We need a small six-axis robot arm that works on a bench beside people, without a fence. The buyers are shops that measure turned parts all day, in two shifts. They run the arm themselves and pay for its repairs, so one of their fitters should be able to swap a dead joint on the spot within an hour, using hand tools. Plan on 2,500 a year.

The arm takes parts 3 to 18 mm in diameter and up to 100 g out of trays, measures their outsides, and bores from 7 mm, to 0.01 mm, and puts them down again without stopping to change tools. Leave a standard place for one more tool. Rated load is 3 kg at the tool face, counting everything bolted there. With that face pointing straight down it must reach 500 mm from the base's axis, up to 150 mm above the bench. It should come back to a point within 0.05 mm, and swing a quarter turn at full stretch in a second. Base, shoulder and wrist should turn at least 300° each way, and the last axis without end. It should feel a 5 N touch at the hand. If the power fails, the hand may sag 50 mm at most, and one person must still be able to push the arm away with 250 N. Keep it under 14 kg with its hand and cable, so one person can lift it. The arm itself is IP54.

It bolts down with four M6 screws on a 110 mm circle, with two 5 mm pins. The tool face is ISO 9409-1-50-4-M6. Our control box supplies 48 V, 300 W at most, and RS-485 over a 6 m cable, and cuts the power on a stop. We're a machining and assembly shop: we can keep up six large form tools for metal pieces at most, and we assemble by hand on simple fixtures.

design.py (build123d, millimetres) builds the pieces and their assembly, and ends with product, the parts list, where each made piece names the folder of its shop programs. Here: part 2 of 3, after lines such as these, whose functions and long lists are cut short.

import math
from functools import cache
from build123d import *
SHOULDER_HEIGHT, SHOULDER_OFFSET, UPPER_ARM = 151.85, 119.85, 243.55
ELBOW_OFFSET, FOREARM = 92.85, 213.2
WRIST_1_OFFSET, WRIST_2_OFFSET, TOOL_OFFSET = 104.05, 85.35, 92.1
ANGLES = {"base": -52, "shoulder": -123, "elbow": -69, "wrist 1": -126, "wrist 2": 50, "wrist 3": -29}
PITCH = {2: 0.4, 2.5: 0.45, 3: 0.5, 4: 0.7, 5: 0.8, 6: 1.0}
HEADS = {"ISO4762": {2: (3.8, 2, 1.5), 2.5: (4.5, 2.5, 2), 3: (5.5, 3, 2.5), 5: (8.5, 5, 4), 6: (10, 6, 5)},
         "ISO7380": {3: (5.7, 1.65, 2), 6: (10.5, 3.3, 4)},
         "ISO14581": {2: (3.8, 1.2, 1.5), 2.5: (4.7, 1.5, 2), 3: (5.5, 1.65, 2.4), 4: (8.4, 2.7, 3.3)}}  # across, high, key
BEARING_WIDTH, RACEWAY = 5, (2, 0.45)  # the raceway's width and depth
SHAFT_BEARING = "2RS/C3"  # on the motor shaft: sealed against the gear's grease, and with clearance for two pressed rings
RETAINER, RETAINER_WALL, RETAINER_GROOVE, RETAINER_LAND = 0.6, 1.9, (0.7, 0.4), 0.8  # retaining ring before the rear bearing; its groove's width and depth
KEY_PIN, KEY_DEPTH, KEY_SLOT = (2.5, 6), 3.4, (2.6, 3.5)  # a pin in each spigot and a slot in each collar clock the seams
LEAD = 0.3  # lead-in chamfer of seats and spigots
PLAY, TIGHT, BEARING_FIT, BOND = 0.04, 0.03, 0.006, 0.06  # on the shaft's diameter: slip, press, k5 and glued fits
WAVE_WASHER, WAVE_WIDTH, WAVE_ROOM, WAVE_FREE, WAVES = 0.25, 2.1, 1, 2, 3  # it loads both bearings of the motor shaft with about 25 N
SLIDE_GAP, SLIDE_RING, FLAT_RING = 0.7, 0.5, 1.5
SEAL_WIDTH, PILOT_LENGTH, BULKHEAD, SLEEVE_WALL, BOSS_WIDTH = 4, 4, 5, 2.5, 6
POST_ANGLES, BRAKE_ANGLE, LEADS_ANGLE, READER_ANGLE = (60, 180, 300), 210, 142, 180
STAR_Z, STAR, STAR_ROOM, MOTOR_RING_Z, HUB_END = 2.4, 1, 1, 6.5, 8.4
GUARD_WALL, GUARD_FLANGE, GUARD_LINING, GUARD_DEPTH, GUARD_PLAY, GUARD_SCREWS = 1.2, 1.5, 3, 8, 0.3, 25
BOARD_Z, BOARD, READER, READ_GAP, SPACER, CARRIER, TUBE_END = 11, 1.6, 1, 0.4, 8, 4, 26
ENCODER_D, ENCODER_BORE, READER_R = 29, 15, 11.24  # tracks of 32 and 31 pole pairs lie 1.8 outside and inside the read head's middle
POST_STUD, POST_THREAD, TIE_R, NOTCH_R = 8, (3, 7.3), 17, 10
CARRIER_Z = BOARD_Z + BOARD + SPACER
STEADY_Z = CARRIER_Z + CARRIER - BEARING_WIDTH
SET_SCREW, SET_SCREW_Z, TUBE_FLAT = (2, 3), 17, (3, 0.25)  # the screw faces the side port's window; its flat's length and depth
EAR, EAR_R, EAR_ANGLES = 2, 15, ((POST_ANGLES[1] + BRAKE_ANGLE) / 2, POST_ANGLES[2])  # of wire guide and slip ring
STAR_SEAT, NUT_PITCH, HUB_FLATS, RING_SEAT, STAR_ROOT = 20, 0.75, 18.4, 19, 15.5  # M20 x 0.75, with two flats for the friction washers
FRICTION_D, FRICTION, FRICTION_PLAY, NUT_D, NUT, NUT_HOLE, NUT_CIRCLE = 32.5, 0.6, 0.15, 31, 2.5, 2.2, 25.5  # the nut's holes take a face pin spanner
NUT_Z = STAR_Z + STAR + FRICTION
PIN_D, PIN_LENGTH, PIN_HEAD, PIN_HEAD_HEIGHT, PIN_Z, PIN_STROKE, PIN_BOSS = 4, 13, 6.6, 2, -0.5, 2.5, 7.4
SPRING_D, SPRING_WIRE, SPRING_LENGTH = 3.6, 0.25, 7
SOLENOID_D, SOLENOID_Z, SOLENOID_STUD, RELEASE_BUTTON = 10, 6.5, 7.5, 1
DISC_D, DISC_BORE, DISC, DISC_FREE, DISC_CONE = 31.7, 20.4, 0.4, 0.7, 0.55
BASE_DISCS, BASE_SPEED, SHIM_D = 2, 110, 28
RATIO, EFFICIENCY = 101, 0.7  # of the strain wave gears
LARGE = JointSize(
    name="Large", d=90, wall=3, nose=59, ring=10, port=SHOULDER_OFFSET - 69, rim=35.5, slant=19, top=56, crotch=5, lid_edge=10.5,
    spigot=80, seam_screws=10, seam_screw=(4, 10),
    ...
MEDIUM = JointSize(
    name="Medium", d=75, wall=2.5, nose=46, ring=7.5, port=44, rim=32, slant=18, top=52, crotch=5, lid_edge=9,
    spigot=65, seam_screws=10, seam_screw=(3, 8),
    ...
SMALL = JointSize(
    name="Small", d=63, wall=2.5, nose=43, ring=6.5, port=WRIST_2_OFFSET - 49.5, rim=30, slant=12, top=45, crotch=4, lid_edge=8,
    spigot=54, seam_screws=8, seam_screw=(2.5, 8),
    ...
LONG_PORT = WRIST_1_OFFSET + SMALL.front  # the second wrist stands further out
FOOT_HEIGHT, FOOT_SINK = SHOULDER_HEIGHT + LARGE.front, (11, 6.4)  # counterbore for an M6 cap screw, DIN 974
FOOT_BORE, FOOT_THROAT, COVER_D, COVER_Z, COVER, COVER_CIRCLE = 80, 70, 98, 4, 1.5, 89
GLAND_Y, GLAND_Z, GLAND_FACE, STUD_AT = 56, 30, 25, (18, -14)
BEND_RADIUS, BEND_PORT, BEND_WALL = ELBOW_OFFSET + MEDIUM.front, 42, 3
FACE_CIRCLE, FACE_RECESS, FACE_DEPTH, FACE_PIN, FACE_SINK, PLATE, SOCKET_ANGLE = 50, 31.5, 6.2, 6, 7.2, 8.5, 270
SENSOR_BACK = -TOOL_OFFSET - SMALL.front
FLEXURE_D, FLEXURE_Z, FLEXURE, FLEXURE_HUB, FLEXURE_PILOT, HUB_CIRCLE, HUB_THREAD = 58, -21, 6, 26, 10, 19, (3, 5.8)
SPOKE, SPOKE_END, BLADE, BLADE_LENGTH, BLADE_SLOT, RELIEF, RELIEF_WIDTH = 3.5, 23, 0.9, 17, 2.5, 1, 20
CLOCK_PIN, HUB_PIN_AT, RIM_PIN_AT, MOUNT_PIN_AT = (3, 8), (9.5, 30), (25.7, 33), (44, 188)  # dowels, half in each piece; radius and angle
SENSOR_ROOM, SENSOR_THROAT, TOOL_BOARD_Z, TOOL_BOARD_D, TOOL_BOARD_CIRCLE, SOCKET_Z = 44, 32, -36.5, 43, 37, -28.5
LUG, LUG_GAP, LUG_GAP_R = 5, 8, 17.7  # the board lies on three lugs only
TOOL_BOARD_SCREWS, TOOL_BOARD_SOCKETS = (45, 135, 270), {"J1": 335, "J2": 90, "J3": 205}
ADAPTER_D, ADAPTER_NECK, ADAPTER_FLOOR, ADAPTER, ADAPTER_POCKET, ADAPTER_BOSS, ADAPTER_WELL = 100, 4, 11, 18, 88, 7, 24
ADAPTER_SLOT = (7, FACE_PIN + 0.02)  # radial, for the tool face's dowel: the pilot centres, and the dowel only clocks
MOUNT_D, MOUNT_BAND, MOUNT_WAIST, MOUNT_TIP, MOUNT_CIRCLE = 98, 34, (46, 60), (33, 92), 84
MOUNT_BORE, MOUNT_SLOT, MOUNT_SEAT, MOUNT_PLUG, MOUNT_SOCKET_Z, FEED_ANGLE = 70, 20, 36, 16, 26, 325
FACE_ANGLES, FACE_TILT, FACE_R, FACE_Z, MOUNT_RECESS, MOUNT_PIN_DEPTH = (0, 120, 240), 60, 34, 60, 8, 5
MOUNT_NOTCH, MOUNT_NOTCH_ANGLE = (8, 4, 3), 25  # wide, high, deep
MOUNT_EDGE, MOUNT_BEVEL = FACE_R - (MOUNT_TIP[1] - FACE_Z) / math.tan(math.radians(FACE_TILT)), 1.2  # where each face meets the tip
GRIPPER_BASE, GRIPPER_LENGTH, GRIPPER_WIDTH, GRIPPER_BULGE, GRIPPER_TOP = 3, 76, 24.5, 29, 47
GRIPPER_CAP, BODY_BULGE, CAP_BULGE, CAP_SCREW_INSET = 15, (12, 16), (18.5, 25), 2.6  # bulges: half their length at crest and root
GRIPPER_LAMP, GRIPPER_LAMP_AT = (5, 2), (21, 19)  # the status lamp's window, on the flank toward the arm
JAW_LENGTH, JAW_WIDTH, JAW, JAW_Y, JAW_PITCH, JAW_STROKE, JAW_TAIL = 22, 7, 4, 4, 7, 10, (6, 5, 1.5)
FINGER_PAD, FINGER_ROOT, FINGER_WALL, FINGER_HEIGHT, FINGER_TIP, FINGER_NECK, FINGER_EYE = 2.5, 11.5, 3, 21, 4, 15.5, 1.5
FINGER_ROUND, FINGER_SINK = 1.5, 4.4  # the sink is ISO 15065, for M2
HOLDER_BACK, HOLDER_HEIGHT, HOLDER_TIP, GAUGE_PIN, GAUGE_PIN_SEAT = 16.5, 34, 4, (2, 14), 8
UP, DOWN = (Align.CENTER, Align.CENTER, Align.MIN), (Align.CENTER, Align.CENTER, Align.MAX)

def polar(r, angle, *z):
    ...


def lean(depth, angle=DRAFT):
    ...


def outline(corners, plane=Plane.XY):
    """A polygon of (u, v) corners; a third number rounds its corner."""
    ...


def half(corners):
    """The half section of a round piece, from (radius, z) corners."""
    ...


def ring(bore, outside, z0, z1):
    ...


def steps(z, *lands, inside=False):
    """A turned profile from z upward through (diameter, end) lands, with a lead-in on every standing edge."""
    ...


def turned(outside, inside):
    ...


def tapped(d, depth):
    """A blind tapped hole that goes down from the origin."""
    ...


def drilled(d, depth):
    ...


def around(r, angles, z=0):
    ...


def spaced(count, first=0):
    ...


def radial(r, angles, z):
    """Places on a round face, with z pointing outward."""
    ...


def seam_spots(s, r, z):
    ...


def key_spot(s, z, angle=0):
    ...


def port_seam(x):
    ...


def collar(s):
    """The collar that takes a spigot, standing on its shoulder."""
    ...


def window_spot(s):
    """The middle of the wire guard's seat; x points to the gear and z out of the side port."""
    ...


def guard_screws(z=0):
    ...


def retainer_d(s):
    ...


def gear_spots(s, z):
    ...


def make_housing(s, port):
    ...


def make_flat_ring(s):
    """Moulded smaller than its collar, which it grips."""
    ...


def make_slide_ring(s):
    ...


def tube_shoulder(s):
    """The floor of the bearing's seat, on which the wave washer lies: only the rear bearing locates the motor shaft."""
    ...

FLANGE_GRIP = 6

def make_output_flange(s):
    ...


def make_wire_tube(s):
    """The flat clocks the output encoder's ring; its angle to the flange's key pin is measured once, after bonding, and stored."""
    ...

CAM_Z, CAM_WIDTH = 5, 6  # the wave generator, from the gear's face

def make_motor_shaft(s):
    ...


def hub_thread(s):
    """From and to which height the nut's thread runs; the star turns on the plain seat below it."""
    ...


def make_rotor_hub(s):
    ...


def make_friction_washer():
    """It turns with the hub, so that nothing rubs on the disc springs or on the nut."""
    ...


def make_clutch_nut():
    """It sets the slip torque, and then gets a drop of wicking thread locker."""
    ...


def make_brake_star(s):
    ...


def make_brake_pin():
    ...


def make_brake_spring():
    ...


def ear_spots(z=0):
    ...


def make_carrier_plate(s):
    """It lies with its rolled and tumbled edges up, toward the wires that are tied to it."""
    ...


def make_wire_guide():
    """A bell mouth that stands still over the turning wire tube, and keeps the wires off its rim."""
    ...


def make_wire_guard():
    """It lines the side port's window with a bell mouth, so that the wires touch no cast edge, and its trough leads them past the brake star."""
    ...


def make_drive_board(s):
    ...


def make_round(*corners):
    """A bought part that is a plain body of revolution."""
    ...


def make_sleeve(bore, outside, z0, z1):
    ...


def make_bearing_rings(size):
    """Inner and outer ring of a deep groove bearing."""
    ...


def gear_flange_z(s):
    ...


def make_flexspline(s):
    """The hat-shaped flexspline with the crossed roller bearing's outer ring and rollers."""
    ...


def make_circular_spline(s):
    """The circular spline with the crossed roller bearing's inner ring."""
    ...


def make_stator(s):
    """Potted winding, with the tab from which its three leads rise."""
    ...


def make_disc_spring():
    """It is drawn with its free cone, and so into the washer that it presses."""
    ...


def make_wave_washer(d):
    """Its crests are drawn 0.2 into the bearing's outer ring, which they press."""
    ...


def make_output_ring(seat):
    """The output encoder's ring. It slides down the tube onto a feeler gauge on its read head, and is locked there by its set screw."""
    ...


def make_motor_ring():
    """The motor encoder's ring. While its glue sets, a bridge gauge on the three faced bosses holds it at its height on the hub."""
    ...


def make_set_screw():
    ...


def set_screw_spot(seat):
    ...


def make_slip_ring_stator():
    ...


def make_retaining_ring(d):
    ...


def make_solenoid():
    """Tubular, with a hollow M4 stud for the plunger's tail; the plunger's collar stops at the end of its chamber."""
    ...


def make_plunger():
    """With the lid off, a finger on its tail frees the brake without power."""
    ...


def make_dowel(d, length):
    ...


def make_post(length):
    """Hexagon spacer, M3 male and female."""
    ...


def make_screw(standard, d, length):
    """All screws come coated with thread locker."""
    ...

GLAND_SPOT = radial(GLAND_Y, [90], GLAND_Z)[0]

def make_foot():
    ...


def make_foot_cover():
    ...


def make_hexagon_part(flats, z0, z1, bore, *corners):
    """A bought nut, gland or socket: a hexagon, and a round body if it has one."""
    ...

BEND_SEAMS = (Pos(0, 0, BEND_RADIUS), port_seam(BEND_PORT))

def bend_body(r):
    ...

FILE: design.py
def bend_rooms():
    """What the two slides form."""
    mouth, rooms = MEDIUM.spigot / 2 - 0.8, []
    for seam, way in zip(BEND_SEAMS, (1, -1)):
        with BuildPart() as part:
            with Locations(seam * Pos(0, 0, -MEDIUM.d)):
                Cone(mouth - lean(MEDIUM.d), mouth, MEDIUM.d, align=UP)
            add(bend_body(MEDIUM.r - BEND_WALL), mode=Mode.INTERSECT)
            split(bisect_by=Plane((0, 0, 0), z_dir=(-way, 0, way)))
        rooms.append(part.part)
    return rooms


def make_elbow_bend():
    with BuildPart() as part:
        add(bend_body(MEDIUM.r))
        for room in bend_rooms():
            add(room, mode=Mode.SUBTRACT)
        with Locations(*BEND_SEAMS):
            add(collar(MEDIUM))
    return part.part


# ---- Tool flange
FACE_BOLTS = spaced(4, 45)
SENSOR_SEAM = Pos(0, 0, SENSOR_BACK) * Rot(180, 0, 0)
TOOL_SOCKET = radial(SMALL.r - 1, [SOCKET_ANGLE], SOCKET_Z)[0]
SOCKET_FACE = 12


def sensor_housing_profiles():
    end = -PLATE - 0.5
    return ([(SMALL.r, SENSOR_BACK), (SMALL.r, end - LEAD), (SMALL.r - LEAD, end)],
            steps(SENSOR_BACK, (SENSOR_THROAT, TOOL_BOARD_Z), (SENSOR_ROOM, FLEXURE_Z), (FLEXURE_D, end), inside=True))


def lug_gaps():
    """From and to which angle the ledge is milled away between the board's lugs."""
    clear = math.degrees(math.asin((LUG + LUG_GAP) / 2 / LUG_GAP_R))
    return [(a + clear, b - clear) for a, b in zip(TOOL_BOARD_SCREWS, (*TOOL_BOARD_SCREWS[1:], TOOL_BOARD_SCREWS[0] + 360))]


def arc(r, start, end):
    return Edge.make_three_point_arc(*(polar(r, angle) for angle in (start, (start + end) / 2, end)))


def make_sensor_housing():
    with BuildPart() as part:
        revolve(turned(*sensor_housing_profiles()), Axis.Z)
        with BuildSketch(Plane.XY.offset(SENSOR_BACK)):
            for gap in lug_gaps():
                SlotArc(arc(LUG_GAP_R, *gap), LUG_GAP)
        extrude(amount=TOOL_BOARD_Z - SENSOR_BACK, mode=Mode.SUBTRACT)
        with Locations(polar(*RIM_PIN_AT, FLEXURE_Z)):
            add(drilled(CLOCK_PIN[0], CLOCK_PIN[1] / 2), mode=Mode.SUBTRACT)
        with Locations(SENSOR_SEAM):
            add(collar(SMALL))
        with Locations(around(FACE_CIRCLE / 2, FACE_BOLTS, FLEXURE_Z)):
            add(tapped(2.5, 7), mode=Mode.SUBTRACT)
        with Locations(around(TOOL_BOARD_CIRCLE / 2, TOOL_BOARD_SCREWS, TOOL_BOARD_Z)):
            add(drilled(2, TOOL_BOARD_Z - SENSOR_BACK), mode=Mode.SUBTRACT)
        with Locations(TOOL_SOCKET):  # M8 x 1
            Cylinder(SOCKET_FACE / 2, 2, align=UP, mode=Mode.SUBTRACT)
            add(drilled(8, 11), mode=Mode.SUBTRACT)
    return part.part


BLADE_SLOTS = around(SPOKE_END + BLADE + BLADE_SLOT / 2, spaced(4))
CLOCK_HOLE = CLOCK_PIN[0] + 0.02  # the slip side of a dowel
GAUGE_Z = FLEXURE_Z + RELIEF


def flexure_profiles():
    top = FLEXURE_Z + FLEXURE
    return steps(FLEXURE_Z, (FLEXURE_D - PLAY, top)), steps(FLEXURE_Z, (FLEXURE_PILOT, top), inside=True)


def flexure_window(inset=0):
    """The opening between two spokes, their blades and the hub."""
    near, far = SPOKE / 2 + inset, SPOKE_END - inset
    side = BLADE_LENGTH / 2 - lean(inset, 22.5)
    with BuildSketch() as sketch:
        add(outline([(near, near), (far, near), (far, side), (side, far), (near, far)]))
        Circle(FLEXURE_HUB / 2 + inset, mode=Mode.SUBTRACT)
        fillet(sketch.vertices(), max(1.6 - inset, 0.1))
    return sketch.face()


def make_sensor_flexure():
    """Four slender spokes carry the gauges. Each ends on a thin blade, so that side forces bend the spokes too."""
    window = flexure_window()
    with BuildPart() as part:
        revolve(turned(*flexure_profiles()), Axis.Z)
        with BuildSketch(Plane.XY.offset(FLEXURE_Z)):
            with PolarLocations(0, 4):
                add(window)
            with Locations(BLADE_SLOTS):
                SlotOverall(BLADE_LENGTH, BLADE_SLOT, rotation=90)
        extrude(amount=FLEXURE, mode=Mode.SUBTRACT)
        with BuildSketch(Plane.XY.offset(FLEXURE_Z)):
            for angle in (0, 90):
                Rectangle(2 * FLEXURE_D, RELIEF_WIDTH, rotation=angle)
        extrude(amount=RELIEF, mode=Mode.SUBTRACT)
        with Locations(polar(*HUB_PIN_AT, FLEXURE_Z), polar(*RIM_PIN_AT, FLEXURE_Z)):
            Cylinder(CLOCK_HOLE / 2, FLEXURE, align=UP, mode=Mode.SUBTRACT)
        with Locations(around(FACE_CIRCLE / 2, FACE_BOLTS, FLEXURE_Z)):
            Cylinder(1.45, FLEXURE, align=UP, mode=Mode.SUBTRACT)
        with Locations(around(HUB_CIRCLE / 2, spaced(6), FLEXURE_Z)):
            Cylinder(1.7, FLEXURE, align=UP, mode=Mode.SUBTRACT)
    return part.part


O_RING_GROOVE = (56.4, -PLATE - 2.6, -PLATE - 1.1)  # root and flanks, for a 56 x 1 ring


def tool_plate_profiles():
    back = FLEXURE_Z + FLEXURE - 2
    outside = steps(back, (FLEXURE_PILOT - PLAY, back + 2), (FLEXURE_HUB, -PLATE - 3.6), (FLEXURE_D - 0.6, -PLATE), (SMALL.d, 0))
    return outside, [(0, back), (0, -FACE_DEPTH), (FACE_RECESS / 2, -FACE_DEPTH), (FACE_RECESS / 2, -0.5), (FACE_RECESS / 2 + 0.5, 0)]


HUB_PIN = Pos(*polar(*HUB_PIN_AT, FLEXURE_Z + FLEXURE)) * Rot(180, 0, 0)


def make_tool_plate():
    """The tool face to ISO 9409-1-50-4-M6."""
    with BuildPart() as part:
        outside, inside = tool_plate_profiles()
        revolve(turned(outside, inside), Axis.Z)
        revolve(ring(O_RING_GROOVE[0], FLEXURE_D, *O_RING_GROOVE[1:]), Axis.Z, mode=Mode.SUBTRACT)
        with Locations(around(FACE_CIRCLE / 2, FACE_BOLTS)):
            add(drilled(6, PLATE), mode=Mode.SUBTRACT)
            add(drilled(5, PLATE + 4), mode=Mode.SUBTRACT)
            Cone(FACE_SINK / 2 - 1, FACE_SINK / 2, 1, align=DOWN, mode=Mode.SUBTRACT)
        with Locations(polar(FACE_CIRCLE / 2, SOCKET_ANGLE)):
            add(drilled(FACE_PIN, FACE_DEPTH), mode=Mode.SUBTRACT)
        with Locations([spot * Rot(180, 0, 0) for spot in around(HUB_CIRCLE / 2, spaced(6), FLEXURE_Z + FLEXURE)]):
            add(tapped(*HUB_THREAD), mode=Mode.SUBTRACT)
        with Locations(HUB_PIN):
            add(drilled(CLOCK_PIN[0], CLOCK_PIN[1] / 2), mode=Mode.SUBTRACT)
    return part.part


def make_gauge_foil():
    with BuildPart() as part:
        with BuildSketch():
            Circle(SENSOR_ROOM / 2 - 0.5)
            Circle(FLEXURE_HUB / 2 + 1, mode=Mode.SUBTRACT)
        extrude(amount=-0.4)
    return part.part


def tool_board_cutouts():
    """The middle hole passes the slip ring's plug."""
    return [(0, 0, 4.5), *((*polar(TOOL_BOARD_CIRCLE / 2, a), 1.1) for a in TOOL_BOARD_SCREWS)]


def make_tool_board():
    with BuildPart() as part:
        with BuildSketch():
            Circle(TOOL_BOARD_D / 2)
            for x, y, radius in tool_board_cutouts():
                with Locations((x, y)):
                    Circle(radius, mode=Mode.SUBTRACT)
        extrude(amount=BOARD)
    return part.part


PLUG_EXIT, PLUG_END = (24, 0, 17), 22  # where the lead leaves an angled and a straight plug, from the socket's seat
PLUG_RIBS = (7, 9.5, 12)  # the grip of an angled plug


@cache
def make_coupling_nut():
    """A round grip, and spanner flats behind it."""
    return make_hexagon_part(9, 8.5, 11, 6, (4, 4), (4.7, 4), (5, 4.3), (5, 8.5), (3, 8.5), (3, 8), (4, 8))


def make_straight_plug():
    return make_round((0, 8), (3, 8), (3, 11), (4.2, 11), (3.2, PLUG_END), (0, PLUG_END))


@cache
def make_angled_plug():
    with BuildPart() as part:
        revolve(half([(0, 8), (3, 8), (3, 11), (4.2, 11), (4.2, PLUG_EXIT[2] + 4.5, 3), (0, PLUG_EXIT[2] + 4.5)]), Axis.Z)
        with Locations(Pos(0, 0, PLUG_EXIT[2]) * Rot(0, 90, 0)):
            Cone(4, 3.2, PLUG_EXIT[0], align=UP)
            with Locations([(0, 0, z) for z in PLUG_RIBS]):
                Cylinder(4.2, 1.2)
    return part.part


# ---- Adapter and tool mount
MOUNT_BOLTS = spaced(3, 60)
MOUNT_FACES = [spot * Rot(0, FACE_TILT, 0) * Rot(0, 0, 90) for spot in around(FACE_R, FACE_ANGLES, FACE_Z)]
MOUNT_SOCKETS = radial(MOUNT_D / 2 - 1, (*FACE_ANGLES[:2], FEED_ANGLE), MOUNT_SOCKET_Z)
REGISTER_D, REGISTER = 94, 1.5
POCKET_CORNER = 4.5
MOUNT_PIN = Pos(*polar(*MOUNT_PIN_AT, ADAPTER + REGISTER))


def adapter_profiles():
    r = ADAPTER_D / 2
    outside = [(FACE_RECESS / 2 - 0.5, -4), ((FACE_RECESS - PLAY) / 2, -3.5), ((FACE_RECESS - PLAY) / 2, 0), (SMALL.r, 0), (SMALL.r, ADAPTER_NECK),
               (r - 6, ADAPTER_NECK + 2), (r, ADAPTER_FLOOR), (r, ADAPTER - 0.8), (r - 0.8, ADAPTER), ((REGISTER_D - PLAY) / 2, ADAPTER),
               ((REGISTER_D - PLAY) / 2, ADAPTER + REGISTER - 0.5), (REGISTER_D / 2 - 0.5, ADAPTER + REGISTER)]
    return outside, [(0, -4), (0, ADAPTER_NECK - lean(ADAPTER_WELL / 2, 20)), (ADAPTER_WELL / 2, ADAPTER_NECK), (ADAPTER_WELL / 2, ADAPTER + REGISTER)]


def adapter_pocket(inset=0):
    with BuildSketch() as sketch:
        Circle(ADAPTER_POCKET / 2 - inset)
        with Locations(around(MOUNT_CIRCLE / 2, MOUNT_BOLTS)):
            Circle(ADAPTER_BOSS + inset, mode=Mode.SUBTRACT)
        fillet([v for v in sketch.vertices() if abs(v.Y) > 1], max(POCKET_CORNER - inset, 0.5))
    return sketch.face()


def adapter_slot(inset=0):
    with BuildSketch() as sketch:
        with Locations(around(FACE_CIRCLE / 2, [SOCKET_ANGLE])):
            SlotOverall(*(size - 2 * inset for size in ADAPTER_SLOT))
    return sketch.face()


def make_adapter_plate():
    with BuildPart() as part:
        revolve(turned(*adapter_profiles()), Axis.Z)
        extrude(adapter_pocket().moved(Pos(0, 0, ADAPTER_FLOOR)), ADAPTER, dir=(0, 0, 1), mode=Mode.SUBTRACT)
        with Locations(around(FACE_CIRCLE / 2, FACE_BOLTS, ADAPTER_FLOOR)):
            add(drilled(6.6, ADAPTER_FLOOR), mode=Mode.SUBTRACT)
            Cone(FACE_SINK / 2 - 1, FACE_SINK / 2, 1, align=DOWN, mode=Mode.SUBTRACT)
        extrude(adapter_slot(), ADAPTER_FLOOR, dir=(0, 0, 1), mode=Mode.SUBTRACT)
        with Locations(around(MOUNT_CIRCLE / 2, MOUNT_BOLTS, ADAPTER + REGISTER)):
            add(tapped(5, 10), mode=Mode.SUBTRACT)
        with Locations(MOUNT_PIN):
            add(drilled(CLOCK_PIN[0], CLOCK_PIN[1] / 2), mode=Mode.SUBTRACT)
    return part.part


def mount_profiles():
    outside = [(MOUNT_D / 2, ADAPTER + 0.1), (MOUNT_D / 2, MOUNT_BAND), MOUNT_WAIST, MOUNT_TIP]
    inside = [(REGISTER_D / 2, ADAPTER + 0.1), (REGISTER_D / 2, ADAPTER + REGISTER), (MOUNT_BORE / 2, ADAPTER + REGISTER), (MOUNT_BORE / 2, MOUNT_BAND - 3),
              (MOUNT_BORE / 2 - 6, MOUNT_BAND), (MOUNT_BORE / 2 - 6, FACE_Z - 12), (MOUNT_PLUG / 2 + 5, FACE_Z + 16),
              (MOUNT_PLUG / 2, FACE_Z + 16), (MOUNT_PLUG / 2, MOUNT_TIP[1])]
    return outside, inside


def mount_slot():
    return outline([(x, y * MOUNT_SLOT / 2, 6.5) for x, y in ((-9, -1), (16, -1), (16, 1), (-9, 1))])


def mount_notch():
    wide, _, deep = MOUNT_NOTCH
    return outline([(MOUNT_D / 2 + x, y * wide / 2, 1.5) for x, y in ((-deep, -1), (2.5, -1), (2.5, 1), (-deep, 1))])


def make_tool_mount():
    """Three faces to ISO 9409-1-50-4-M6, with a slot for a fixing screw between each two. Their recesses are blind, so a spare face lets no dirt in."""
    with BuildPart() as part:
        revolve(turned(*mount_profiles()), Axis.Z)
        for face in MOUNT_FACES:
            split(bisect_by=Plane(face), keep=Keep.BOTTOM)
            with Locations(face):
                add(drilled(FACE_RECESS, MOUNT_RECESS), mode=Mode.SUBTRACT)
                with Locations(around(FACE_CIRCLE / 2, FACE_BOLTS)):
                    add(tapped(6, 8.5), mode=Mode.SUBTRACT)
                with Locations(around(FACE_CIRCLE / 2, spaced(4))):
                    add(drilled(FACE_PIN, MOUNT_PIN_DEPTH), mode=Mode.SUBTRACT)
        for spot in around(MOUNT_EDGE - MOUNT_BEVEL, FACE_ANGLES, MOUNT_TIP[1]):
            split(bisect_by=Plane(spot * Rot(0, FACE_TILT / 2, 0)), keep=Keep.BOTTOM)
        for spot in around(MOUNT_CIRCLE / 2, MOUNT_BOLTS, MOUNT_SEAT):
            extrude(spot * mount_slot(), MOUNT_TIP[1], mode=Mode.SUBTRACT)
            with Locations(spot):
                add(drilled(5.5, MOUNT_SEAT - ADAPTER), mode=Mode.SUBTRACT)
        with Locations(MOUNT_SOCKETS):  # M8 x 1
            Cylinder(SOCKET_FACE / 2, 2, align=UP, mode=Mode.SUBTRACT)
            add(drilled(8, 16), mode=Mode.SUBTRACT)
        with Locations(MOUNT_PIN):
            Cylinder(CLOCK_HOLE / 2, CLOCK_PIN[1] / 2 + 1, align=UP, mode=Mode.SUBTRACT)
        extrude(Pos(0, 0, ADAPTER) * Rot(0, 0, MOUNT_NOTCH_ANGLE) * mount_notch(), MOUNT_NOTCH[1], mode=Mode.SUBTRACT)
    return part.part


# ---- Grippers: z out of the mount's face, x along the stroke
JAW_SCREWS = [Pos(k * JAW_PITCH, JAW_Y) for k in (-1, 0, 1)]
GRIPPER_LEAD = (GRIPPER_LENGTH / 2 + 3, 0, 16)
GRIPPER_PIN = Pos(-FACE_CIRCLE / 2, 0)


@cache
def make_gripper_flange():
    with BuildPart() as part:
        revolve(half([(0, -3), ((FACE_RECESS - 0.1) / 2, -3), ((FACE_RECESS - 0.1) / 2, 0), (30.5, 0), (30.5, GRIPPER_BASE - 0.5),
                      (30, GRIPPER_BASE), (0, GRIPPER_BASE)]), Axis.Z)
        with Locations(around(FACE_CIRCLE / 2, FACE_BOLTS, GRIPPER_BASE)):
            add(drilled(6.4, GRIPPER_BASE), mode=Mode.SUBTRACT)
        with Locations(GRIPPER_PIN):
            Cylinder(FACE_PIN / 2 + 0.01, GRIPPER_BASE, align=UP, mode=Mode.SUBTRACT)
    return part.part


def jaw_rail(play):
    """The section of a jaw's T-shaped foot, below the gripper's top."""
    side = [(1.5 + play, 0.2), (1.5 + play, -2 + play), (3 + play, -2 + play), (3 + play, -5 - play)]
    return [(JAW_Y + y, z) for y, z in side] + [(JAW_Y - y, z) for y, z in side[::-1]]


def gripper_outline(bulge, z, inset=0):
    (crest, root), x, y, out = bulge, GRIPPER_LENGTH / 2 - inset, GRIPPER_WIDTH / 2 - inset, GRIPPER_BULGE / 2 - inset
    side = [(x, y, 3 - inset), (root, y, 2), (crest, out, 2), (-crest, out, 2), (-root, y, 2), (-x, y, 3 - inset)]
    return outline(side + [(-u, -v, r) for u, v, r in side], Plane.XY.offset(z))


@cache
def make_gripper_case():
    """Body with its lamp window, seam, and the cap with its four corner screws and the jaws' two slots."""
    seam = GRIPPER_TOP - GRIPPER_CAP
    corners = (GRIPPER_LENGTH - 2 * CAP_SCREW_INSET, GRIPPER_WIDTH - 2 * CAP_SCREW_INSET, 2, 2)
    screw = make_screw("ISO4762", 2, 6)
    with BuildPart() as part:
        extrude(gripper_outline(BODY_BULGE, GRIPPER_BASE), seam - GRIPPER_BASE)
        extrude(gripper_outline(BODY_BULGE, seam, 0.4), 0.5)
        extrude(gripper_outline(CAP_BULGE, seam + 0.5), GRIPPER_CAP - 0.5)
        chamfer(part.edges().group_by(Axis.Z)[-1], 1)
        with Locations((0, 0, GRIPPER_TOP - 2.8)), GridLocations(*corners):
            Cylinder(2.8, 3, align=UP, mode=Mode.SUBTRACT)
            add(screw)
        with BuildSketch(Plane.XY.offset(GRIPPER_TOP)):
            with PolarLocations(0, 2), Locations((JAW_STROKE / 2 - 2, JAW_Y)):
                SlotOverall(JAW_LENGTH + JAW_STROKE + JAW_TAIL[0] + 4, JAW_TAIL[1] + 1)
        extrude(amount=-0.6, mode=Mode.SUBTRACT)
        with BuildSketch(Plane.XZ.offset(GRIPPER_WIDTH / 2)), Locations(GRIPPER_LAMP_AT):
            SlotOverall(*GRIPPER_LAMP)
        extrude(amount=-0.8, mode=Mode.SUBTRACT)
        with Locations(GRIPPER_PIN):
            Cylinder(FACE_PIN / 2 + 0.1, 8, align=UP, mode=Mode.SUBTRACT)
        with Locations(Pos(GRIPPER_LEAD) * Rot(0, -90, 0)):
            Cone(3.2, 4.5, 3, align=UP)
        for turn in (0, 180):
            start = Plane(Pos(0, 0, GRIPPER_TOP) * Rot(0, 0, turn) * Plane.YZ.offset(-JAW_LENGTH / 2).location)
            extrude(outline(jaw_rail(0.03), start), JAW_LENGTH + JAW_STROKE, mode=Mode.SUBTRACT)
    return part.part


@cache
def make_gripper_jaw():
    with BuildPart() as part:
        extrude(outline(jaw_rail(0), Plane.YZ), JAW_LENGTH / 2, both=True)
        with Locations((0, JAW_Y, 0.2)):
            Box(JAW_LENGTH, JAW_WIDTH, JAW - 0.2, align=UP)
        with BuildSketch(Plane((-JAW_LENGTH / 2, JAW_Y, 0.2))):  # the slide's round tail
            SlotOverall(2 * JAW_TAIL[0], JAW_TAIL[1])
            with Locations((JAW_TAIL[1] / 2 - JAW_TAIL[0], 0)):
                Circle(0.8, mode=Mode.SUBTRACT)
        extrude(amount=JAW_TAIL[2])
        with Locations([spot * Pos(0, 0, JAW) for spot in JAW_SCREWS]):
            add(drilled(2, 4.5), mode=Mode.SUBTRACT)
    return part.part


PAD_SIDE, FINGER_SIDE, PAD_ROOM = JAW_Y - JAW_WIDTH / 2, JAW_Y + JAW_WIDTH / 2, FINGER_PAD + 1
HEAD_ROOM = FINGER_PAD + HEADS["ISO4762"][2][1] + 0.5  # a gauging blade passes over the other one's cap screws
FINGER_EYE_SPOT = Pos(FINGER_TIP / 2, -FINGER_TIP / 2, FINGER_HEIGHT - FINGER_TIP / 2) * Rot(90, 0, 0)


def finger_section():
    back = FINGER_ROOT + FINGER_WALL
    return [(-JAW_LENGTH / 2, 0), (back, 0), (back, FINGER_HEIGHT), (0.1, FINGER_HEIGHT), (0.1, FINGER_HEIGHT - FINGER_TIP),
            (FINGER_ROOT, FINGER_HEIGHT - FINGER_TIP), (FINGER_ROOT, FINGER_PAD), (-JAW_LENGTH / 2, FINGER_PAD)]


def holder_section():
    return [(-JAW_LENGTH / 2, 0), (HOLDER_BACK, 0), (HOLDER_BACK, 2 * FINGER_PAD), (0.1 + HOLDER_TIP, HOLDER_HEIGHT), (0.1, HOLDER_HEIGHT),
            (0.1, FINGER_PAD), (-JAW_LENGTH / 2, FINGER_PAD)]


def pad_room(height):
    """Where the other finger's pad passes."""
    return [(-JAW_LENGTH, -JAW), (FINGER_ROOT, -JAW), (FINGER_ROOT, height, 1.5), (-JAW_LENGTH, height)]


def finger_blank(section, tip, neck, room):
    """A finger's body: its pad is cut back to the jaw's width, and above the neck it is narrowed to the tip's."""
    with BuildPart() as part:
        extrude(outline(section, Plane.XZ.offset(-FINGER_SIDE)), FINGER_SIDE + tip / 2)
        extrude(outline(pad_room(room), Plane.XZ.offset(-PAD_SIDE)), JAW_WIDTH, mode=Mode.SUBTRACT)
        with Locations((0, tip / 2, neck)):
            Box(JAW_LENGTH, JAW_LENGTH, HOLDER_HEIGHT, align=Align.MIN, mode=Mode.SUBTRACT)
    return part.part


@cache
def make_finger():
    with BuildPart() as part:
        add(finger_blank(finger_section(), FINGER_TIP, FINGER_NECK, PAD_ROOM))
        fillet(part.edges().group_by(Axis.Z)[-1].filter_by(Axis.X), FINGER_ROUND)
        with Locations([spot * Pos(0, 0, FINGER_PAD) for spot in JAW_SCREWS]):
            CounterSinkHole(1.1, FINGER_SINK / 2, FINGER_PAD, 90)
        with Locations(FINGER_EYE_SPOT):
            add(drilled(FINGER_EYE, FINGER_TIP), mode=Mode.SUBTRACT)
    return part.part


GAUGE_PIN_SPOT, GAUGE_PIN_HOLE = Pos(0.1 + HOLDER_TIP / 2, 0, HOLDER_HEIGHT), GAUGE_PIN[0] + 0.03


@cache
def make_pin_holder():
    """A calliper's blade, thin across the stroke and deep along it, from which the pin stands out 6 mm. The pair gauges 2.2 to 22 outside and 6.2 to 26 inside."""
    with BuildPart() as part:
        add(finger_blank(holder_section(), HOLDER_TIP, FINGER_PAD, HEAD_ROOM))
        with Locations(JAW_SCREWS):
            Cylinder(1.1, FINGER_PAD, align=UP, mode=Mode.SUBTRACT)
        with Locations(GAUGE_PIN_SPOT):
            add(drilled(GAUGE_PIN_HOLE, GAUGE_PIN_SEAT), mode=Mode.SUBTRACT)
    return part.part


# ---- Where the joints stand. CASE is a joint's housing, SEAM the collar that takes its output flange.
def mated(seam, s):
    return seam * Pos(0, 0, -s.front)


ON_PORT = Rot(0, -90, 0)
CASE = {"base": Pos(0, 0, SHOULDER_HEIGHT) * Rot(0, 0, ANGLES["base"] - 90)}
CASE["shoulder"] = CASE["base"] * port_seam(SHOULDER_OFFSET) * Rot(0, 0, ANGLES["shoulder"] - 90)
CASE["elbow"] = CASE["shoulder"] * Pos(UPPER_ARM, 0, 0) * Rot(0, 0, 180)
BEND = CASE["elbow"] * Pos(0, 0, -ELBOW_OFFSET) * Rot(0, 0, 180 + ANGLES["elbow"])
CASE["wrist 1"] = BEND * Pos(FOREARM, 0, 0) * Rot(0, 180, 0)
CASE["wrist 2"] = CASE["wrist 1"] * Pos(0, 0, -WRIST_1_OFFSET) * Rot(0, 0, 90 - ANGLES["wrist 1"]) * ON_PORT
CASE["wrist 3"] = CASE["wrist 2"] * Pos(0, 0, -WRIST_2_OFFSET) * Rot(0, 0, 180 - ANGLES["wrist 2"]) * ON_PORT
TOOL = CASE["wrist 3"] * Pos(0, 0, -TOOL_OFFSET) * Rot(0, 180, 0) * Rot(0, 0, ANGLES["wrist 3"])
SEAM = {"base": Pos(0, 0, FOOT_HEIGHT), "shoulder": CASE["base"] * port_seam(LARGE.port), "elbow": BEND * BEND_SEAMS[0],
        "wrist 1": CASE["wrist 2"] * port_seam(LONG_PORT), "wrist 2": CASE["wrist 3"] * port_seam(SMALL.port), "wrist 3": TOOL * SENSOR_SEAM}
# size, the link before the axis, the link after it, and the travel each way.
AXES = {"base": (LARGE, "foot", "shoulder link", 360), "shoulder": (LARGE, "shoulder link", "upper arm", 360),
        "elbow": (MEDIUM, "upper arm", "forearm", 160), "wrist 1": (SMALL, "forearm", "first wrist link", 360),
        "wrist 2": (SMALL, "first wrist link", "second wrist link", 360), "wrist 3": (SMALL, "second wrist link", "tool", None)}
JAW_OPENINGS = (1, 9)
SLIP_RING_Z = SMALL.deck + CARRIER_Z + CARRIER

GREY, BLUE, BRIGHT = "#7d7c7a paint", "#a3cadc plastic", "aluminium"
Z, BACK = (0, 0, 1), (0, 0, -1)


def point(frame, *xyz):
    return [round(v, 3) for v in (frame * Pos(*xyz)).position]


def way(frame, direction=Z):
    return [round(v, 6) for v in (frame * Pos(*direction)).position - frame.position]


def made(material, finish, **more):
    return {"material": material, "finish": finish, **more}


def bought(name, finish="steel", material="steel", **more):
    return {"bought": name, "finish": finish, "material": material, **more}


def thread(male, d, start, end, pitch=None):
    return {"male": male, "d": d, "pitch": pitch or PITCH[d], "from": list(start), "to": list(end)}


class Arm:
    """The parts list as it grows: copies, and what joins, moves and wires them."""

    def __init__(self):
        self.copies, self.pieces, self.bodies = {}, {}, {"foot": []}
        self.joins, self.joints, self.couples, self.drives, self.stops, self.springs = [], [], [], [], [], []
        self.followers, self.order, self.harnesses, self.named = [], [], [], {}
        self.steps = self.order

    def add(self, name, spec, shape, body, *places):
        self.pieces[name] = spec if "bought" in spec else {"folder": name.lower().replace(" ", "_"), **spec}
        copies, names = self.copies.setdefault(name, []), []
        for place in places:
            copies.append(place * shape)
            names.append(f"{name}-{len(copies)}")
        self.bodies.setdefault(body, []).extend(names)
        return names

    def put(self, names, frame, direction=Z, travel=120):
        self.steps.append({"put": names, "from": way(frame, direction), "travel": travel} if self.steps else {"put": names})

    def fit(self, name, spec, shape, body, place, direction=Z, join=None, travel=120):
        """Adds one copy, which comes along a direction of its own frame, or is a band that is stretched open."""
        names = self.add(name, spec, shape, body, place)
        if direction:
            self.put(names, place, direction, travel)
        else:
            self.steps.append({"put": names, "in_place": "opened"})
        if join:
            self.joins.append([names[0], *join])
        return names[0]

    def screws(self, standard, d, length, body, places, parallel=True, travel=60):
        size = f"M{d}x{length}"
        name = {"ISO4762": "Cap screw ", "ISO7380": "Button screw ", "ISO14581": "Countersunk screw "}[standard] + size
        spec = {"bought": f"{standard} {size}", "finish": "zinc steel"}
        if standard == "ISO14581":
            spec = bought(f"six-lobe countersunk screw ISO 14581 {size}", threads=[thread(True, d, (0, 0, -HEADS[standard][d][1]), (0, 0, -length))])
        names = self.add(name, spec, make_screw(standard, d, length), body, *places)
        for group, place in [(names, places[0])] if parallel else zip(([n] for n in names), places):
            self.put(group, place, travel=travel if parallel else length + 6)
        return names

    def dowel(self, name, size, depth, body, mouth, host):
        """Dowels are m6 in H7, a light drive fit drawn at its nominal size"""
        return self.fit(name, {"bought": "ISO2338 {}x{}".format(*size)}, make_dowel(*size), body, mouth * Pos(0, 0, -depth), Z, (host, "press"), 20)

    def bearing(self, size, place, inner, outer, direction, **more):
        spec, shapes = {"bought": f"BEARING {size}", **more}, make_bearing_rings(size)
        rings = (self.add(f"Bearing {size} inner ring", spec, shapes[0], inner, place)
                 + self.add(f"Bearing {size} outer ring", spec, shapes[1], outer, place))
        self.put(rings, place, direction)
        return rings

    def aside(self, name):
        """What follows is built aside as a group, until onto() is called."""
        self.steps = []
        self.order.append({"group": name, "steps": self.steps})

    def onto(self, name, frame, direction=Z, travel=40):
        self.steps = self.order
        self.put(["@" + name], frame, direction, travel)

    def seam(self, s, seam, body):
        """The radial screws of a seam, and the flat ring over them, which has waited on the housing since before the seam was mated"""
        self.screws("ISO14581", *s.seam_screw, body, [seam * p for p in seam_spots(s, s.r - FLAT_RING, s.screw_z)], False)
        return self.fit(f"{s.name} flat ring", made("rubber NBR", "black rubber"), make_flat_ring(s), body, seam, None)

def build_joint(arm, axis):
    """One servo joint, built aside: motor first, then the gear side, then brake, encoders and board."""
    s, before, after, travel = AXES[axis]
    case_moves = axis in ("base", "shoulder")
    case, output = (after, before) if case_moves else (before, after)
    rotor, star, pin, core = (f"{axis} {part}" for part in ("rotor", "brake star", "brake pin", "plunger"))
    at, out = CASE[axis], mated(SEAM[axis], s)
    deck, n = at * Pos(0, 0, s.deck), s.name
    brake = deck * Pos(*polar(s.pin_r, BRAKE_ANGLE))
    gear = f"strain wave reducer size {s.gear}, {RATIO}:1, hat type with crossed roller bearing"
    motor = f"frameless motor {s.stator_d} mm, 48 V {s.motor_nm} Nm {s.amps} A"
    arm.aside(f"{axis} joint")

    name, port = ("Long small housing", LONG_PORT) if axis == "wrist 2" else (f"{n} housing", s.port)
    housing = arm.fit(name, made("aluminium A380", GREY), make_housing(s, port), case, at)
    stator = arm.fit(f"{n} stator", bought(motor, "copper", grams=s.grams[3]), make_stator(s), case, at, Z, (housing, "glue"))
    rear = arm.bearing(s.bearing, at * Pos(0, 0, s.bearing_z), rotor, case, BACK, suffix=SHAFT_BEARING)
    arm.fit(f"Retaining ring {s.bearing_d}", bought(f"single-turn retaining ring for a {s.bearing_d} mm bore, {RETAINER} thick", "blackened steel", "spring steel", flexible=True),
            make_retaining_ring(retainer_d(s)), case, at * Pos(0, 0, s.bearing_z), BACK, (housing, "snap"))
    shaft = arm.fit(f"{n} motor shaft", made("alloy steel 42CrMo4", "blackened steel"), make_motor_shaft(s), rotor, at, BACK, (rear[0], "press"))
    # The hub is pressed on with the shaft's bare front end on an anvil; wave generator and front bearing then with the hub's end on it. No ball is loaded.
    magnets = arm.fit(f"{n} rotor", bought(motor, "blackened steel", grams=s.grams[4]),
                      make_sleeve(s.rotor_bore, s.rotor_d, *s.rotor_z), rotor, at)
    spec = made("free-cutting steel 11SMnPb30", "blackened steel", threads=[thread(True, STAR_SEAT, *((0, 0, z) for z in hub_thread(s)), NUT_PITCH)])
    hub = arm.fit(f"{n} rotor hub", spec, make_rotor_hub(s), rotor, at, Z, (shaft, "press"))
    holes = [thread(False, 3, polar(s.spline_circle / 2, a, s.gear_face), polar(s.spline_circle / 2, a, s.gear_face + 8)) for a in spaced(s.seam_screws)]
    [flexspline] = arm.add(f"{n} flexspline", bought(gear, grams=s.grams[0]), make_flexspline(s), case, at)
    [spline] = arm.add(f"{n} circular spline", bought(gear, "blackened steel", grams=s.grams[1], threads=holes), make_circular_spline(s), output, out)
    [cam] = arm.add(f"{n} wave generator", bought(gear, grams=s.grams[2]),
                    make_sleeve(s.cam_seat, s.pitch_d - 0.1, s.gear_face + CAM_Z, s.gear_face + CAM_Z + CAM_WIDTH), rotor, at)
    arm.put([flexspline, spline, cam], at, BACK)
    arm.screws("ISO4762", *s.gear_screw, case, [at * p * Rot(180, 0, 0) for p in gear_spots(s, gear_flange_z(s))])
    lip, seat = s.seal_land / 2, s.gear_d / 2  # the seal is drawn as fitted, without the oversize of its lip and jacket
    arm.fit(f"{n} lip seal", bought(f"rotary shaft seal {s.seal_land}x{s.gear_d}x{SEAL_WIDTH} NBR", "black rubber", "rubber NBR"),
            make_round((lip + 1, 0), (seat, 0), (seat, SEAL_WIDTH), (seat - 1.2, SEAL_WIDTH), (seat - 1.2, 1.2), (lip + 1.6, 1.2), (lip + 1, 3.5), (lip, 3.5), (lip, 2.8)),
            case, at * Pos(0, 0, -s.nose), BACK, (housing, "press"))
    front = arm.bearing(s.bearing, at * Pos(0, 0, s.gear_face + PILOT_LENGTH - BEARING_WIDTH), rotor, output, BACK, suffix=SHAFT_BEARING)
    tube = arm.fit(f"{n} wire tube", made("stainless steel 304", "stainless steel"), make_wire_tube(s), output, at, BACK)
    flange = arm.fit(f"{n} output flange", made("aluminium 7075-T6", BRIGHT), make_output_flange(s), output, out, BACK, (tube, "glue"))
    spec = bought(f"wave washer for a {s.bearing_d} mm bore, {WAVE_WASHER} thick, {WAVE_FREE} free, 25 N at {WAVE_ROOM} mm", material="spring steel", flexible=True)
    arm.fit(f"Wave washer {s.bearing_d}", spec, make_wave_washer(s.bearing_d), output, out * Pos(0, 0, tube_shoulder(s)))
    arm.screws("ISO4762", 3, 12, output, [out * p * Rot(180, 0, 0) for p in around(s.spline_circle / 2, spaced(s.seam_screws), s.gear_face - FLANGE_GRIP)])
    bore, neck = s.tube_bore / 2, (s.tube_seat - BOND) / 2
    arm.fit(f"Wire grommet {s.tube_seat}", bought(f"flanged nylon bush {s.tube_bore}x{s.tube_seat}", "black plastic", "PA6"),
            make_round((bore, 0, 1), (neck + 2, 0, 0.5), (neck + 2, 1.5), (neck, 1.5), (neck, 3.4), (bore, 3.4)),
            output, out * Pos(0, 0, s.front + 0.5), BACK, (flange, "glue"))
    arm.fit(f"{n} slide ring", made("PTFE", "white plastic"), make_slide_ring(s), output, out * Pos(0, 0, s.front + s.collar), BACK)
    arm.dowel("Key pin", KEY_PIN, KEY_DEPTH, output, out * key_spot(s, s.front + s.key_z), flange)

    spring = arm.fit("Brake spring", made("stainless steel 304", "stainless steel"), make_brake_spring(), case,
                     brake * Pos(0, 0, PIN_Z - PIN_LENGTH - SPRING_LENGTH))
    catch = arm.fit("Brake pin", made("bolt steel 23MnB4", "blackened steel"), make_brake_pin(), pin, brake * Pos(0, 0, PIN_Z))
    disc = bought(f"disc spring {DISC_D}x{DISC_BORE}x{DISC}, 81 N", material="spring steel", flexible=True)
    left_out = s.discs - BASE_DISCS if axis == "base" else 0
    if left_out:
        shim = round(left_out * DISC, 2)
        arm.fit("Shim ring", bought(f"shim ring {SHIM_D}x{DISC_BORE}, {shim} thick"), make_sleeve(DISC_BORE, SHIM_D, 0, shim), rotor, deck * Pos(0, 0, s.disc_z))
    for k in range(left_out, s.discs):
        arm.fit("Disc spring", disc, make_disc_spring(), rotor, deck * Pos(0, 0, s.disc_z + k * DISC))

    def friction_washer(z):
        return arm.fit("Friction washer", made("phosphor bronze", "bronze"), make_friction_washer(), rotor, deck * Pos(0, 0, z))

    washer = friction_washer(STAR_Z - FRICTION)
    teeth = arm.fit(f"{n} brake star", made("spring steel", "blackened steel"), make_brake_star(s), star, deck * Pos(0, 0, STAR_Z))
    friction_washer(STAR_Z + STAR)
    spec = made("free-cutting steel 11SMnPb30", "blackened steel", threads=[thread(False, STAR_SEAT, (0, 0, 0), (0, 0, NUT), NUT_PITCH)])
    arm.fit("Clutch nut", spec, make_clutch_nut(), rotor, deck * Pos(0, 0, NUT_Z))
    arm.fit("Motor encoder ring", bought(f"two-track magnetic encoder ring {ENCODER_D}x{RING_SEAT}, 32/31 pole pairs, absolute", "blackened steel", grams=5),
            make_motor_ring(), rotor, deck, Z, (hub, "glue"))
    board = arm.fit(f"{n} drive board", made("FR4", "green plastic"), make_drive_board(s), case, deck * Pos(0, 0, BOARD_Z))

    def posts(length, z):
        spec = bought(f"hexagon spacer M3x{length} male-female", threads=[thread(True, 3, (0, 0, 0), (0, 0, -POST_STUD)), thread(False, 3, (0, 0, length), (0, 0, length - 6))])
        names = arm.add(f"Hexagon post {length}", spec, make_post(length), case, *(deck * p for p in around(s.post_r, POST_ANGLES, z)))
        arm.put(names, at, travel=60)

    posts(SPACER, BOARD_Z + BOARD)
    screw = set_screw_spot(s.tube_seat)  # the ring comes off to change the board, and goes back on its flat; a straight driver reaches in by the side port
    spec = bought(f"two-track magnetic encoder ring {ENCODER_D}x{s.tube_seat}, 32/31 pole pairs, absolute", "blackened steel", grams=8,
                  threads=[thread(False, SET_SCREW[0], point(screw, 0, 0, 0), point(screw, 0, 0, -SET_SCREW[1]))])
    arm.fit(f"Output encoder ring {s.tube_seat}", spec, make_output_ring(s.tube_seat), output, deck)
    arm.fit("Set screw", {"bought": "ISO4026 M{}x{}".format(*SET_SCREW)}, make_set_screw(), output, deck * screw, travel=5)
    carrier = arm.fit(f"{n} carrier plate", made("aluminium 5052-H32", BRIGHT), make_carrier_plate(s), case, deck * Pos(0, 0, CARRIER_Z))
    unit = "tubular push solenoid 10x14 with through plunger, 48 V 0.5 W, 2 N pulsed and 1.5 N held"
    [solenoid] = arm.add("Brake solenoid", bought(unit, "zinc steel", grams=7, threads=[thread(True, 4, (0, 0, CARRIER_Z), (0, 0, CARRIER_Z + SOLENOID_STUD))]),
                         make_solenoid(), case, brake)
    [plunger] = arm.add("Solenoid plunger", bought(unit, grams=1), make_plunger(), core, brake)
    arm.put([solenoid, plunger], at, BACK, 30)
    arm.fit("Solenoid nut", {"bought": "ISO4035 M4"}, make_hexagon_part(7, 0, 2, 4), case, brake * Pos(0, 0, CARRIER_Z + CARRIER), travel=20)
    steady = arm.bearing(s.tube_bearing, deck * Pos(0, 0, STEADY_Z), output, case, Z)
    posts(s.post, CARRIER_Z + CARRIER)

    for label, first, count, direction in (("flange", tube, 3, BACK), ("rotor", magnets, 2, Z), ("carrier", carrier, 4, Z)):
        k = next(k for k, step in enumerate(arm.steps) if step.get("put") == [first])
        group = {"group": f"{axis} {label} set", "steps": [{"put": [first]}, *arm.steps[k + 1:k + count]]}
        arm.steps[k:k + count] = [group, {"put": ["@" + group["group"]], "from": way(at, direction), "travel": 120}]

    arm.joins += [[rear[1], housing, "press"], [front[0], shaft, "press"], [cam, shaft, "press"], [magnets, hub, "glue"], [steady[1], carrier, "press"]]
    turn = BACK if axis.startswith("wrist") else Z
    limits = {"range": [-travel - ANGLES[axis], travel - ANGLES[axis]]} if travel else {}
    arm.joints += [
        {"name": axis, "type": "hinge", "on": before, "moves": after, "at": point(at, 0, 0, 0), "axis": way(at, turn), **limits},
        {"name": rotor, "type": "hinge", "on": case, "moves": rotor, "at": point(at, 0, 0, 0), "axis": way(at, BACK if case_moves else turn)},
        {"name": f"{axis} brake", "type": "slide", "on": case, "moves": core, "at": point(brake, 0, 0, 0), "axis": way(at), "range": [0, PIN_STROKE]},
        {"name": pin, "type": "slide", "on": case, "moves": pin, "at": point(brake, 0, 0, 0), "axis": way(at), "range": [0, PIN_STROKE]},
        {"name": star, "type": "hinge", "on": rotor, "moves": star, "at": point(deck, 0, 0, STAR_Z), "axis": way(at), "holds_by": [washer, teeth]}]
    arm.followers.append({"joint": pin, "between": [catch, plunger], "toward": 1})
    arm.couples.append({"follows": rotor, "drive": axis, "ratio": RATIO, "between": [cam, spline], "unit": True})
    # rated is what the motor holds without end through its gear; peak is the gear's limit for repeated loads.
    # While they turn, the gears bear a mean of 49, 11 and 8.9 Nm over a cycle, so the elbow works at full stretch and load only for a part of it.
    arm.drives += [{"joint": axis, "by": [stator, magnets], "rated": s.rated, "peak": s.peak, "speed": BASE_SPEED if axis == "base" else s.speed, "brake": True},
                   {"joint": f"{axis} brake", "by": [solenoid, plunger], "rated": 1.5, "peak": 2, "speed": 100}]
    arm.stops += [{"joint": f"{axis} brake", "at": end, "between": [plunger, solenoid]} for end in (0, PIN_STROKE)]
    arm.springs.append({"copy": spring, "from": [case, point(brake, 0, 0, PIN_Z - PIN_LENGTH - SPRING_LENGTH)], "to": [pin, point(brake, 0, 0, PIN_Z - PIN_LENGTH)]})

    window = at * window_spot(s)
    arm.fit("Wire guard", made("acetal (POM)", "black plastic"), make_wire_guard(), case, window, travel=50)
    arm.screws("ISO4762", 2, 6, case, [window * p for p in guard_screws(GUARD_FLANGE)])
    place = deck * Pos(0, 0, CARRIER_Z + CARRIER)
    if travel:
        arm.fit("Wire guide", made("acetal (POM)", "black plastic"), make_wire_guide(), case, place, travel=30)
    else:  # the endless axis passes power and data through a pancake slip ring
        unit = "pancake slip ring 24x6, 4 rings 2 A, with ribbed spigot"
        [brushes] = arm.add("Slip ring stator", bought(unit, "black plastic", "PC", grams=5), make_slip_ring_stator(), case, place)
        [rings] = arm.add("Slip ring rotor", bought(unit, "brass", "PC", grams=2),
                          make_round((0, -3), (bore + 0.045, -3), (bore + 0.045, 1.4), (9, 1.4), (9, 4.4), (0, 4.4)), output, place)
        arm.put([brushes, rings], at, travel=30)
        arm.joins.append([rings, tube, "press"])
    *_, last = arm.screws("ISO4762", 2, 6, case, [place * p for p in ear_spots(EAR)], travel=30)
    arm.named[axis] = {"body": case, "board": board, "stator": stator, "solenoid": solenoid, "carrier": carrier, "housing": housing, "last": last}


def build_foot(arm):
    arm.fit("Foot", made("aluminium 6061-T6", BRIGHT), make_foot(), "foot", Location())
    arm.fit("Cable gland", {"bought": "GLAND M16", "finish": "chrome"},
            make_hexagon_part(19, 0, 3.5, 9, (4.3, -8), (8, -8), (8, 0), (7.6, 0), (7.6, 5.5), (10.6, 5.5), (10.6, 19), (7.6, 25), (4.3, 25)), "foot", GLAND_SPOT)


def close_foot(arm):
    """The cover goes on once the cable is in, with the earth core on its stud."""
    arm.aside("foot cover")
    cover = Pos(0, 0, COVER_Z - COVER)
    stud = cover * Pos(*STUD_AT)
    plate = arm.fit("Foot cover", made("aluminium 5052-H32", BRIGHT), make_foot_cover(), "foot", cover, BACK)
    arm.fit("Earth stud", {"bought": "STUD M4x10"}, make_round((0, 0), (2, 0), (2, 10), (0, 10)), "foot", stud, BACK, (plate, "press"))
    arm.fit("Earth nut", {"bought": "ISO4032 M4"}, make_hexagon_part(7, 0, 3.2, 4), "foot", stud * Pos(0, 0, COVER + 0.8))
    arm.onto("foot cover", cover, BACK)
    arm.screws("ISO7380", 3, 6, "foot", [cover * p * Rot(180, 0, 0) for p in around(COVER_CIRCLE / 2, spaced(3, 30))])


def clock_pin(arm, mouth, host):
    arm.dowel("Clocking pin", CLOCK_PIN, CLOCK_PIN[1] / 2, "tool", TOOL * mouth, host)


def build_tool_flange(arm):
    """The tool flange with its force and torque sensor, board and socket."""
    arm.aside("tool flange")
    housing = arm.fit("Sensor housing", made("aluminium 6061-T6", BRIGHT), make_sensor_housing(), "tool", TOOL)
    clock_pin(arm, Pos(*polar(*RIM_PIN_AT, FLEXURE_Z)), housing)
    board = TOOL * Pos(0, 0, TOOL_BOARD_Z)
    arm.fit("Tool board", made("FR4", "green plastic"), make_tool_board(), "tool", board)
    arm.screws("ISO4762", 2, 6, "tool", [board * p for p in around(TOOL_BOARD_CIRCLE / 2, TOOL_BOARD_SCREWS, BOARD)])
    fit_socket(arm, TOOL * TOOL_SOCKET)
    arm.onto("tool flange", TOOL)
    arm.seam(SMALL, SEAM["wrist 3"], "tool")
    arm.aside("force sensor")
    plate = arm.fit("Tool plate", made("aluminium 7075-T6", BRIGHT), make_tool_plate(), "tool", TOOL)
    clock_pin(arm, HUB_PIN, plate)
    arm.fit("Sensor seal", {"bought": "ORING 56x1"}, Torus(O_RING_GROOVE[0] / 2 + 0.4, 0.5), "tool", TOOL * Pos(0, 0, sum(O_RING_GROOVE[1:]) / 2), None)
    flexure = arm.fit("Sensor flexure", made("aluminium 7075-T6", BRIGHT), make_sensor_flexure(), "tool", TOOL, BACK)
    arm.screws("ISO7380", 3, 10, "tool", [TOOL * p * Rot(180, 0, 0) for p in around(HUB_CIRCLE / 2, spaced(6), GAUGE_Z)])
    # The gauges are bonded in opposed pairs beside the hub, where the spokes bend most; with their flex circuit they are drawn as one foil
    arm.fit("Gauge foil", bought("silicon strain gauge flex circuit, six bridges with thermistor and SPI converter, 3.3 V", "#c8842a plastic", "PET", grams=1),
            make_gauge_foil(), "tool", TOOL * Pos(0, 0, GAUGE_Z), BACK, (flexure, "glue"))
    arm.onto("force sensor", TOOL)
    arm.screws("ISO4762", 2.5, 12, "tool", [TOOL * p for p in around(FACE_CIRCLE / 2, FACE_BOLTS, FLEXURE_Z + FLEXURE)])
    for spot in around(FACE_CIRCLE / 2, FACE_BOLTS, -PLATE):  # these screws are reached through the M6 holes, which are then sealed
        arm.fit("Sealing plug", bought("sealing plug 5 mm", "black rubber", "rubber NBR"), make_round((0, -3), (2.3, -3), (2.8, -2.4), (2.8, 0), (0, 0)),
                "tool", TOOL * spot, Z, ("Tool plate-1", "press"), 20)


def fit_socket(arm, place):
    """The socket is screwed in with its leads hanging free, turned until its key points the plug's way, and locked by its nut."""
    spec = bought("M8 panel socket, positionable, with potted leads, 8 pins, 30 V 1.5 A", "chrome", "brass", grams=5, threads=[thread(True, 8, (0, 0, 8), (0, 0, -8), 1)])
    arm.fit("M8 socket", spec, make_round((0, -8), (4, -8), (4, 8), (0, 8)), "tool", place, travel=20)
    spec = bought("panel lock nut M8x1, 10 across flats", "chrome", "brass", threads=[thread(False, 8, (0, 0, 0), (0, 0, 3), 1)])
    arm.fit("Socket nut", spec, make_hexagon_part(10, 0, 3, 8), "tool", place, travel=20)


def fit_plug(arm, name, finish, place, shape):
    unit = "M8 plug with coupling nut, 8 pins, moulded on its lead"
    nut = bought(unit, "chrome", "brass", threads=[thread(False, 8, (0, 0, 4), (0, 0, 8), 1)])
    arm.put(arm.add(name, bought(unit, finish, "PA6", grams=5), shape, "tool", place) + arm.add("Coupling nut", nut, make_coupling_nut(), "tool", place), place, travel=15)


def build_gripper(arm, k):
    """A bought gripper on face k of the mount: the first carries gauge pins, the second hooked fingers."""
    face, unit = TOOL * MOUNT_FACES[k], "parallel servo gripper and calliper with a rack on each jaw, 20 mm stroke, 10 N, 24 V 0.2 A"
    holes = [thread(False, 2, point(p, 0, 0, JAW), point(p, 0, 0, JAW - 4.5)) for p in JAW_SCREWS]
    [flange] = arm.add("Gripper flange", bought(unit, BRIGHT, "aluminium", grams=28), make_gripper_flange(), "tool", face)
    [case] = arm.add("Gripper case", bought(unit, "#1c1c1e paint", "aluminium", grams=135), make_gripper_case(), "tool", face)
    jaws = {f"gripper {k + 1} {side} jaw": face * Rot(0, 0, turn) * Pos(JAW_OPENINGS[k], 0, GRIPPER_TOP) for side, turn in (("near", 0), ("far", 180))}
    slides = [arm.add(name, bought(unit, "stainless steel", grams=6, threads=holes), make_gripper_jaw(), body, at)[0]
              for name, (body, at) in zip(("Near jaw", "Far jaw"), jaws.items())]
    arm.dowel("Dowel pin", (FACE_PIN, 12), MOUNT_PIN_DEPTH, "tool", face * GRIPPER_PIN, "Tool mount-1")
    arm.put([flange, case, *slides], face, travel=30)
    for side, angles in ((1, FACE_BOLTS[:2]), (-1, FACE_BOLTS[2:])):  # these come in from the side, under the cap
        names = arm.screws("ISO7380", 6, 10, "tool", [face * p for p in around(FACE_CIRCLE / 2, angles, GRIPPER_BASE)])
        arm.steps[-1] = {"put": names, "path": [way(face, (0, 0, 12)), way(face, (0, 6 * side, 0)), way(face, (0, 0, 50))]}
    for (body, at), slide in zip(jaws.items(), slides):
        pad, ends = at * Pos(0, 0, JAW), [-JAW_OPENINGS[k], JAW_STROKE - JAW_OPENINGS[k]]
        if k:
            arm.fit("Finger", made("aluminium 6061-T6", BRIGHT), make_finger(), body, pad, travel=30)
        else:
            holder = arm.fit("Pin holder", made("aluminium 6061-T6", BRIGHT), make_pin_holder(), body, pad, (0, 1, 0), travel=30)
            r, length = GAUGE_PIN[0] / 2, GAUGE_PIN[1]
            arm.fit("Gauge pin", bought("hardened gauge pin {}x{}, 60 HRC".format(*GAUGE_PIN), material="bearing steel 100Cr6"),
                    make_round((0, 0), (r, 0, 0.2), (r, length, 0.2), (0, length)),
                    body, pad * GAUGE_PIN_SPOT * Pos(0, 0, -GAUGE_PIN_SEAT), Z, (holder, "glue"), 20)
        arm.screws("ISO14581" if k else "ISO4762", 2, 6, body, [pad * p * Pos(0, 0, FINGER_PAD) for p in JAW_SCREWS], travel=45)
        arm.joints.append({"name": body, "type": "slide", "on": "tool", "moves": body, "at": point(at, 0, JAW_Y, 0), "axis": way(at, (1, 0, 0)), "range": ends})
        arm.stops += [{"joint": body, "at": end, "between": [slide, case]} for end in ends]
    near, far = jaws  # one motor drives the near jaw, and a pinion inside the case takes the far one with it
    arm.drives.append({"joint": near, "by": [case, slides[0]], "rated": 10, "peak": 10, "speed": 20})
    arm.couples.append({"follows": far, "drive": near, "ratio": 1, "between": slides[::-1], "unit": True})


# Plugs: of the two grippers, of the patch lead at the mount, and of the patch lead at the tool flange
PLUGS = [TOOL * socket * Rot(0, 0, turn) for socket, turn in zip((*MOUNT_SOCKETS, TOOL_SOCKET), (85, 90, 0, 122))]


def build_tool(arm):
    arm.dowel("Dowel pin", (FACE_PIN, 12), 5.5, "tool", TOOL * Pos(*polar(FACE_CIRCLE / 2, SOCKET_ANGLE)), "Tool plate-1")
    adapter = arm.fit("Adapter plate", made("aluminium 6061-T6", BRIGHT), make_adapter_plate(), "tool", TOOL, travel=30)
    clock_pin(arm, MOUNT_PIN, adapter)
    arm.screws("ISO7380", 6, 18, "tool", [TOOL * p for p in around(FACE_CIRCLE / 2, FACE_BOLTS, ADAPTER_FLOOR)], travel=40)
    arm.aside("mount")
    mount = arm.fit("Tool mount", made("aluminium 6061-T6", BRIGHT), make_tool_mount(), "tool", TOOL)
    for place in MOUNT_SOCKETS:
        fit_socket(arm, TOOL * place)
    r = MOUNT_PLUG / 2 + 0.2
    arm.fit("Blanking plug", bought("blanking plug 16 mm", "black rubber", "rubber EPDM"),
            make_round((0, -6), (r, -6), (r, 0), (r + 1, 0), (r + 1, 2, 1), (r - 1.5, 2), (r - 1.5, 1.2), (r - 2.2, 1.2), (r - 2.2, 3.5, 1.5), (0, 3.5)),
            "tool", TOOL * Pos(0, 0, MOUNT_TIP[1]), Z, (mount, "press"), 20)
    arm.onto("mount", TOOL, travel=20)
    arm.screws("ISO4762", 5, 25, "tool", [TOOL * p for p in around(MOUNT_CIRCLE / 2, MOUNT_BOLTS, MOUNT_SEAT)])
    for k in range(2):
        build_gripper(arm, k)
        fit_plug(arm, "Gripper plug", "#5f9e5a plastic", PLUGS[k], make_angled_plug())
    fit_plug(arm, "Mount plug", "black plastic", PLUGS[2], make_straight_plug())
    fit_plug(arm, "Flange plug", "black plastic", PLUGS[3], make_angled_plug())
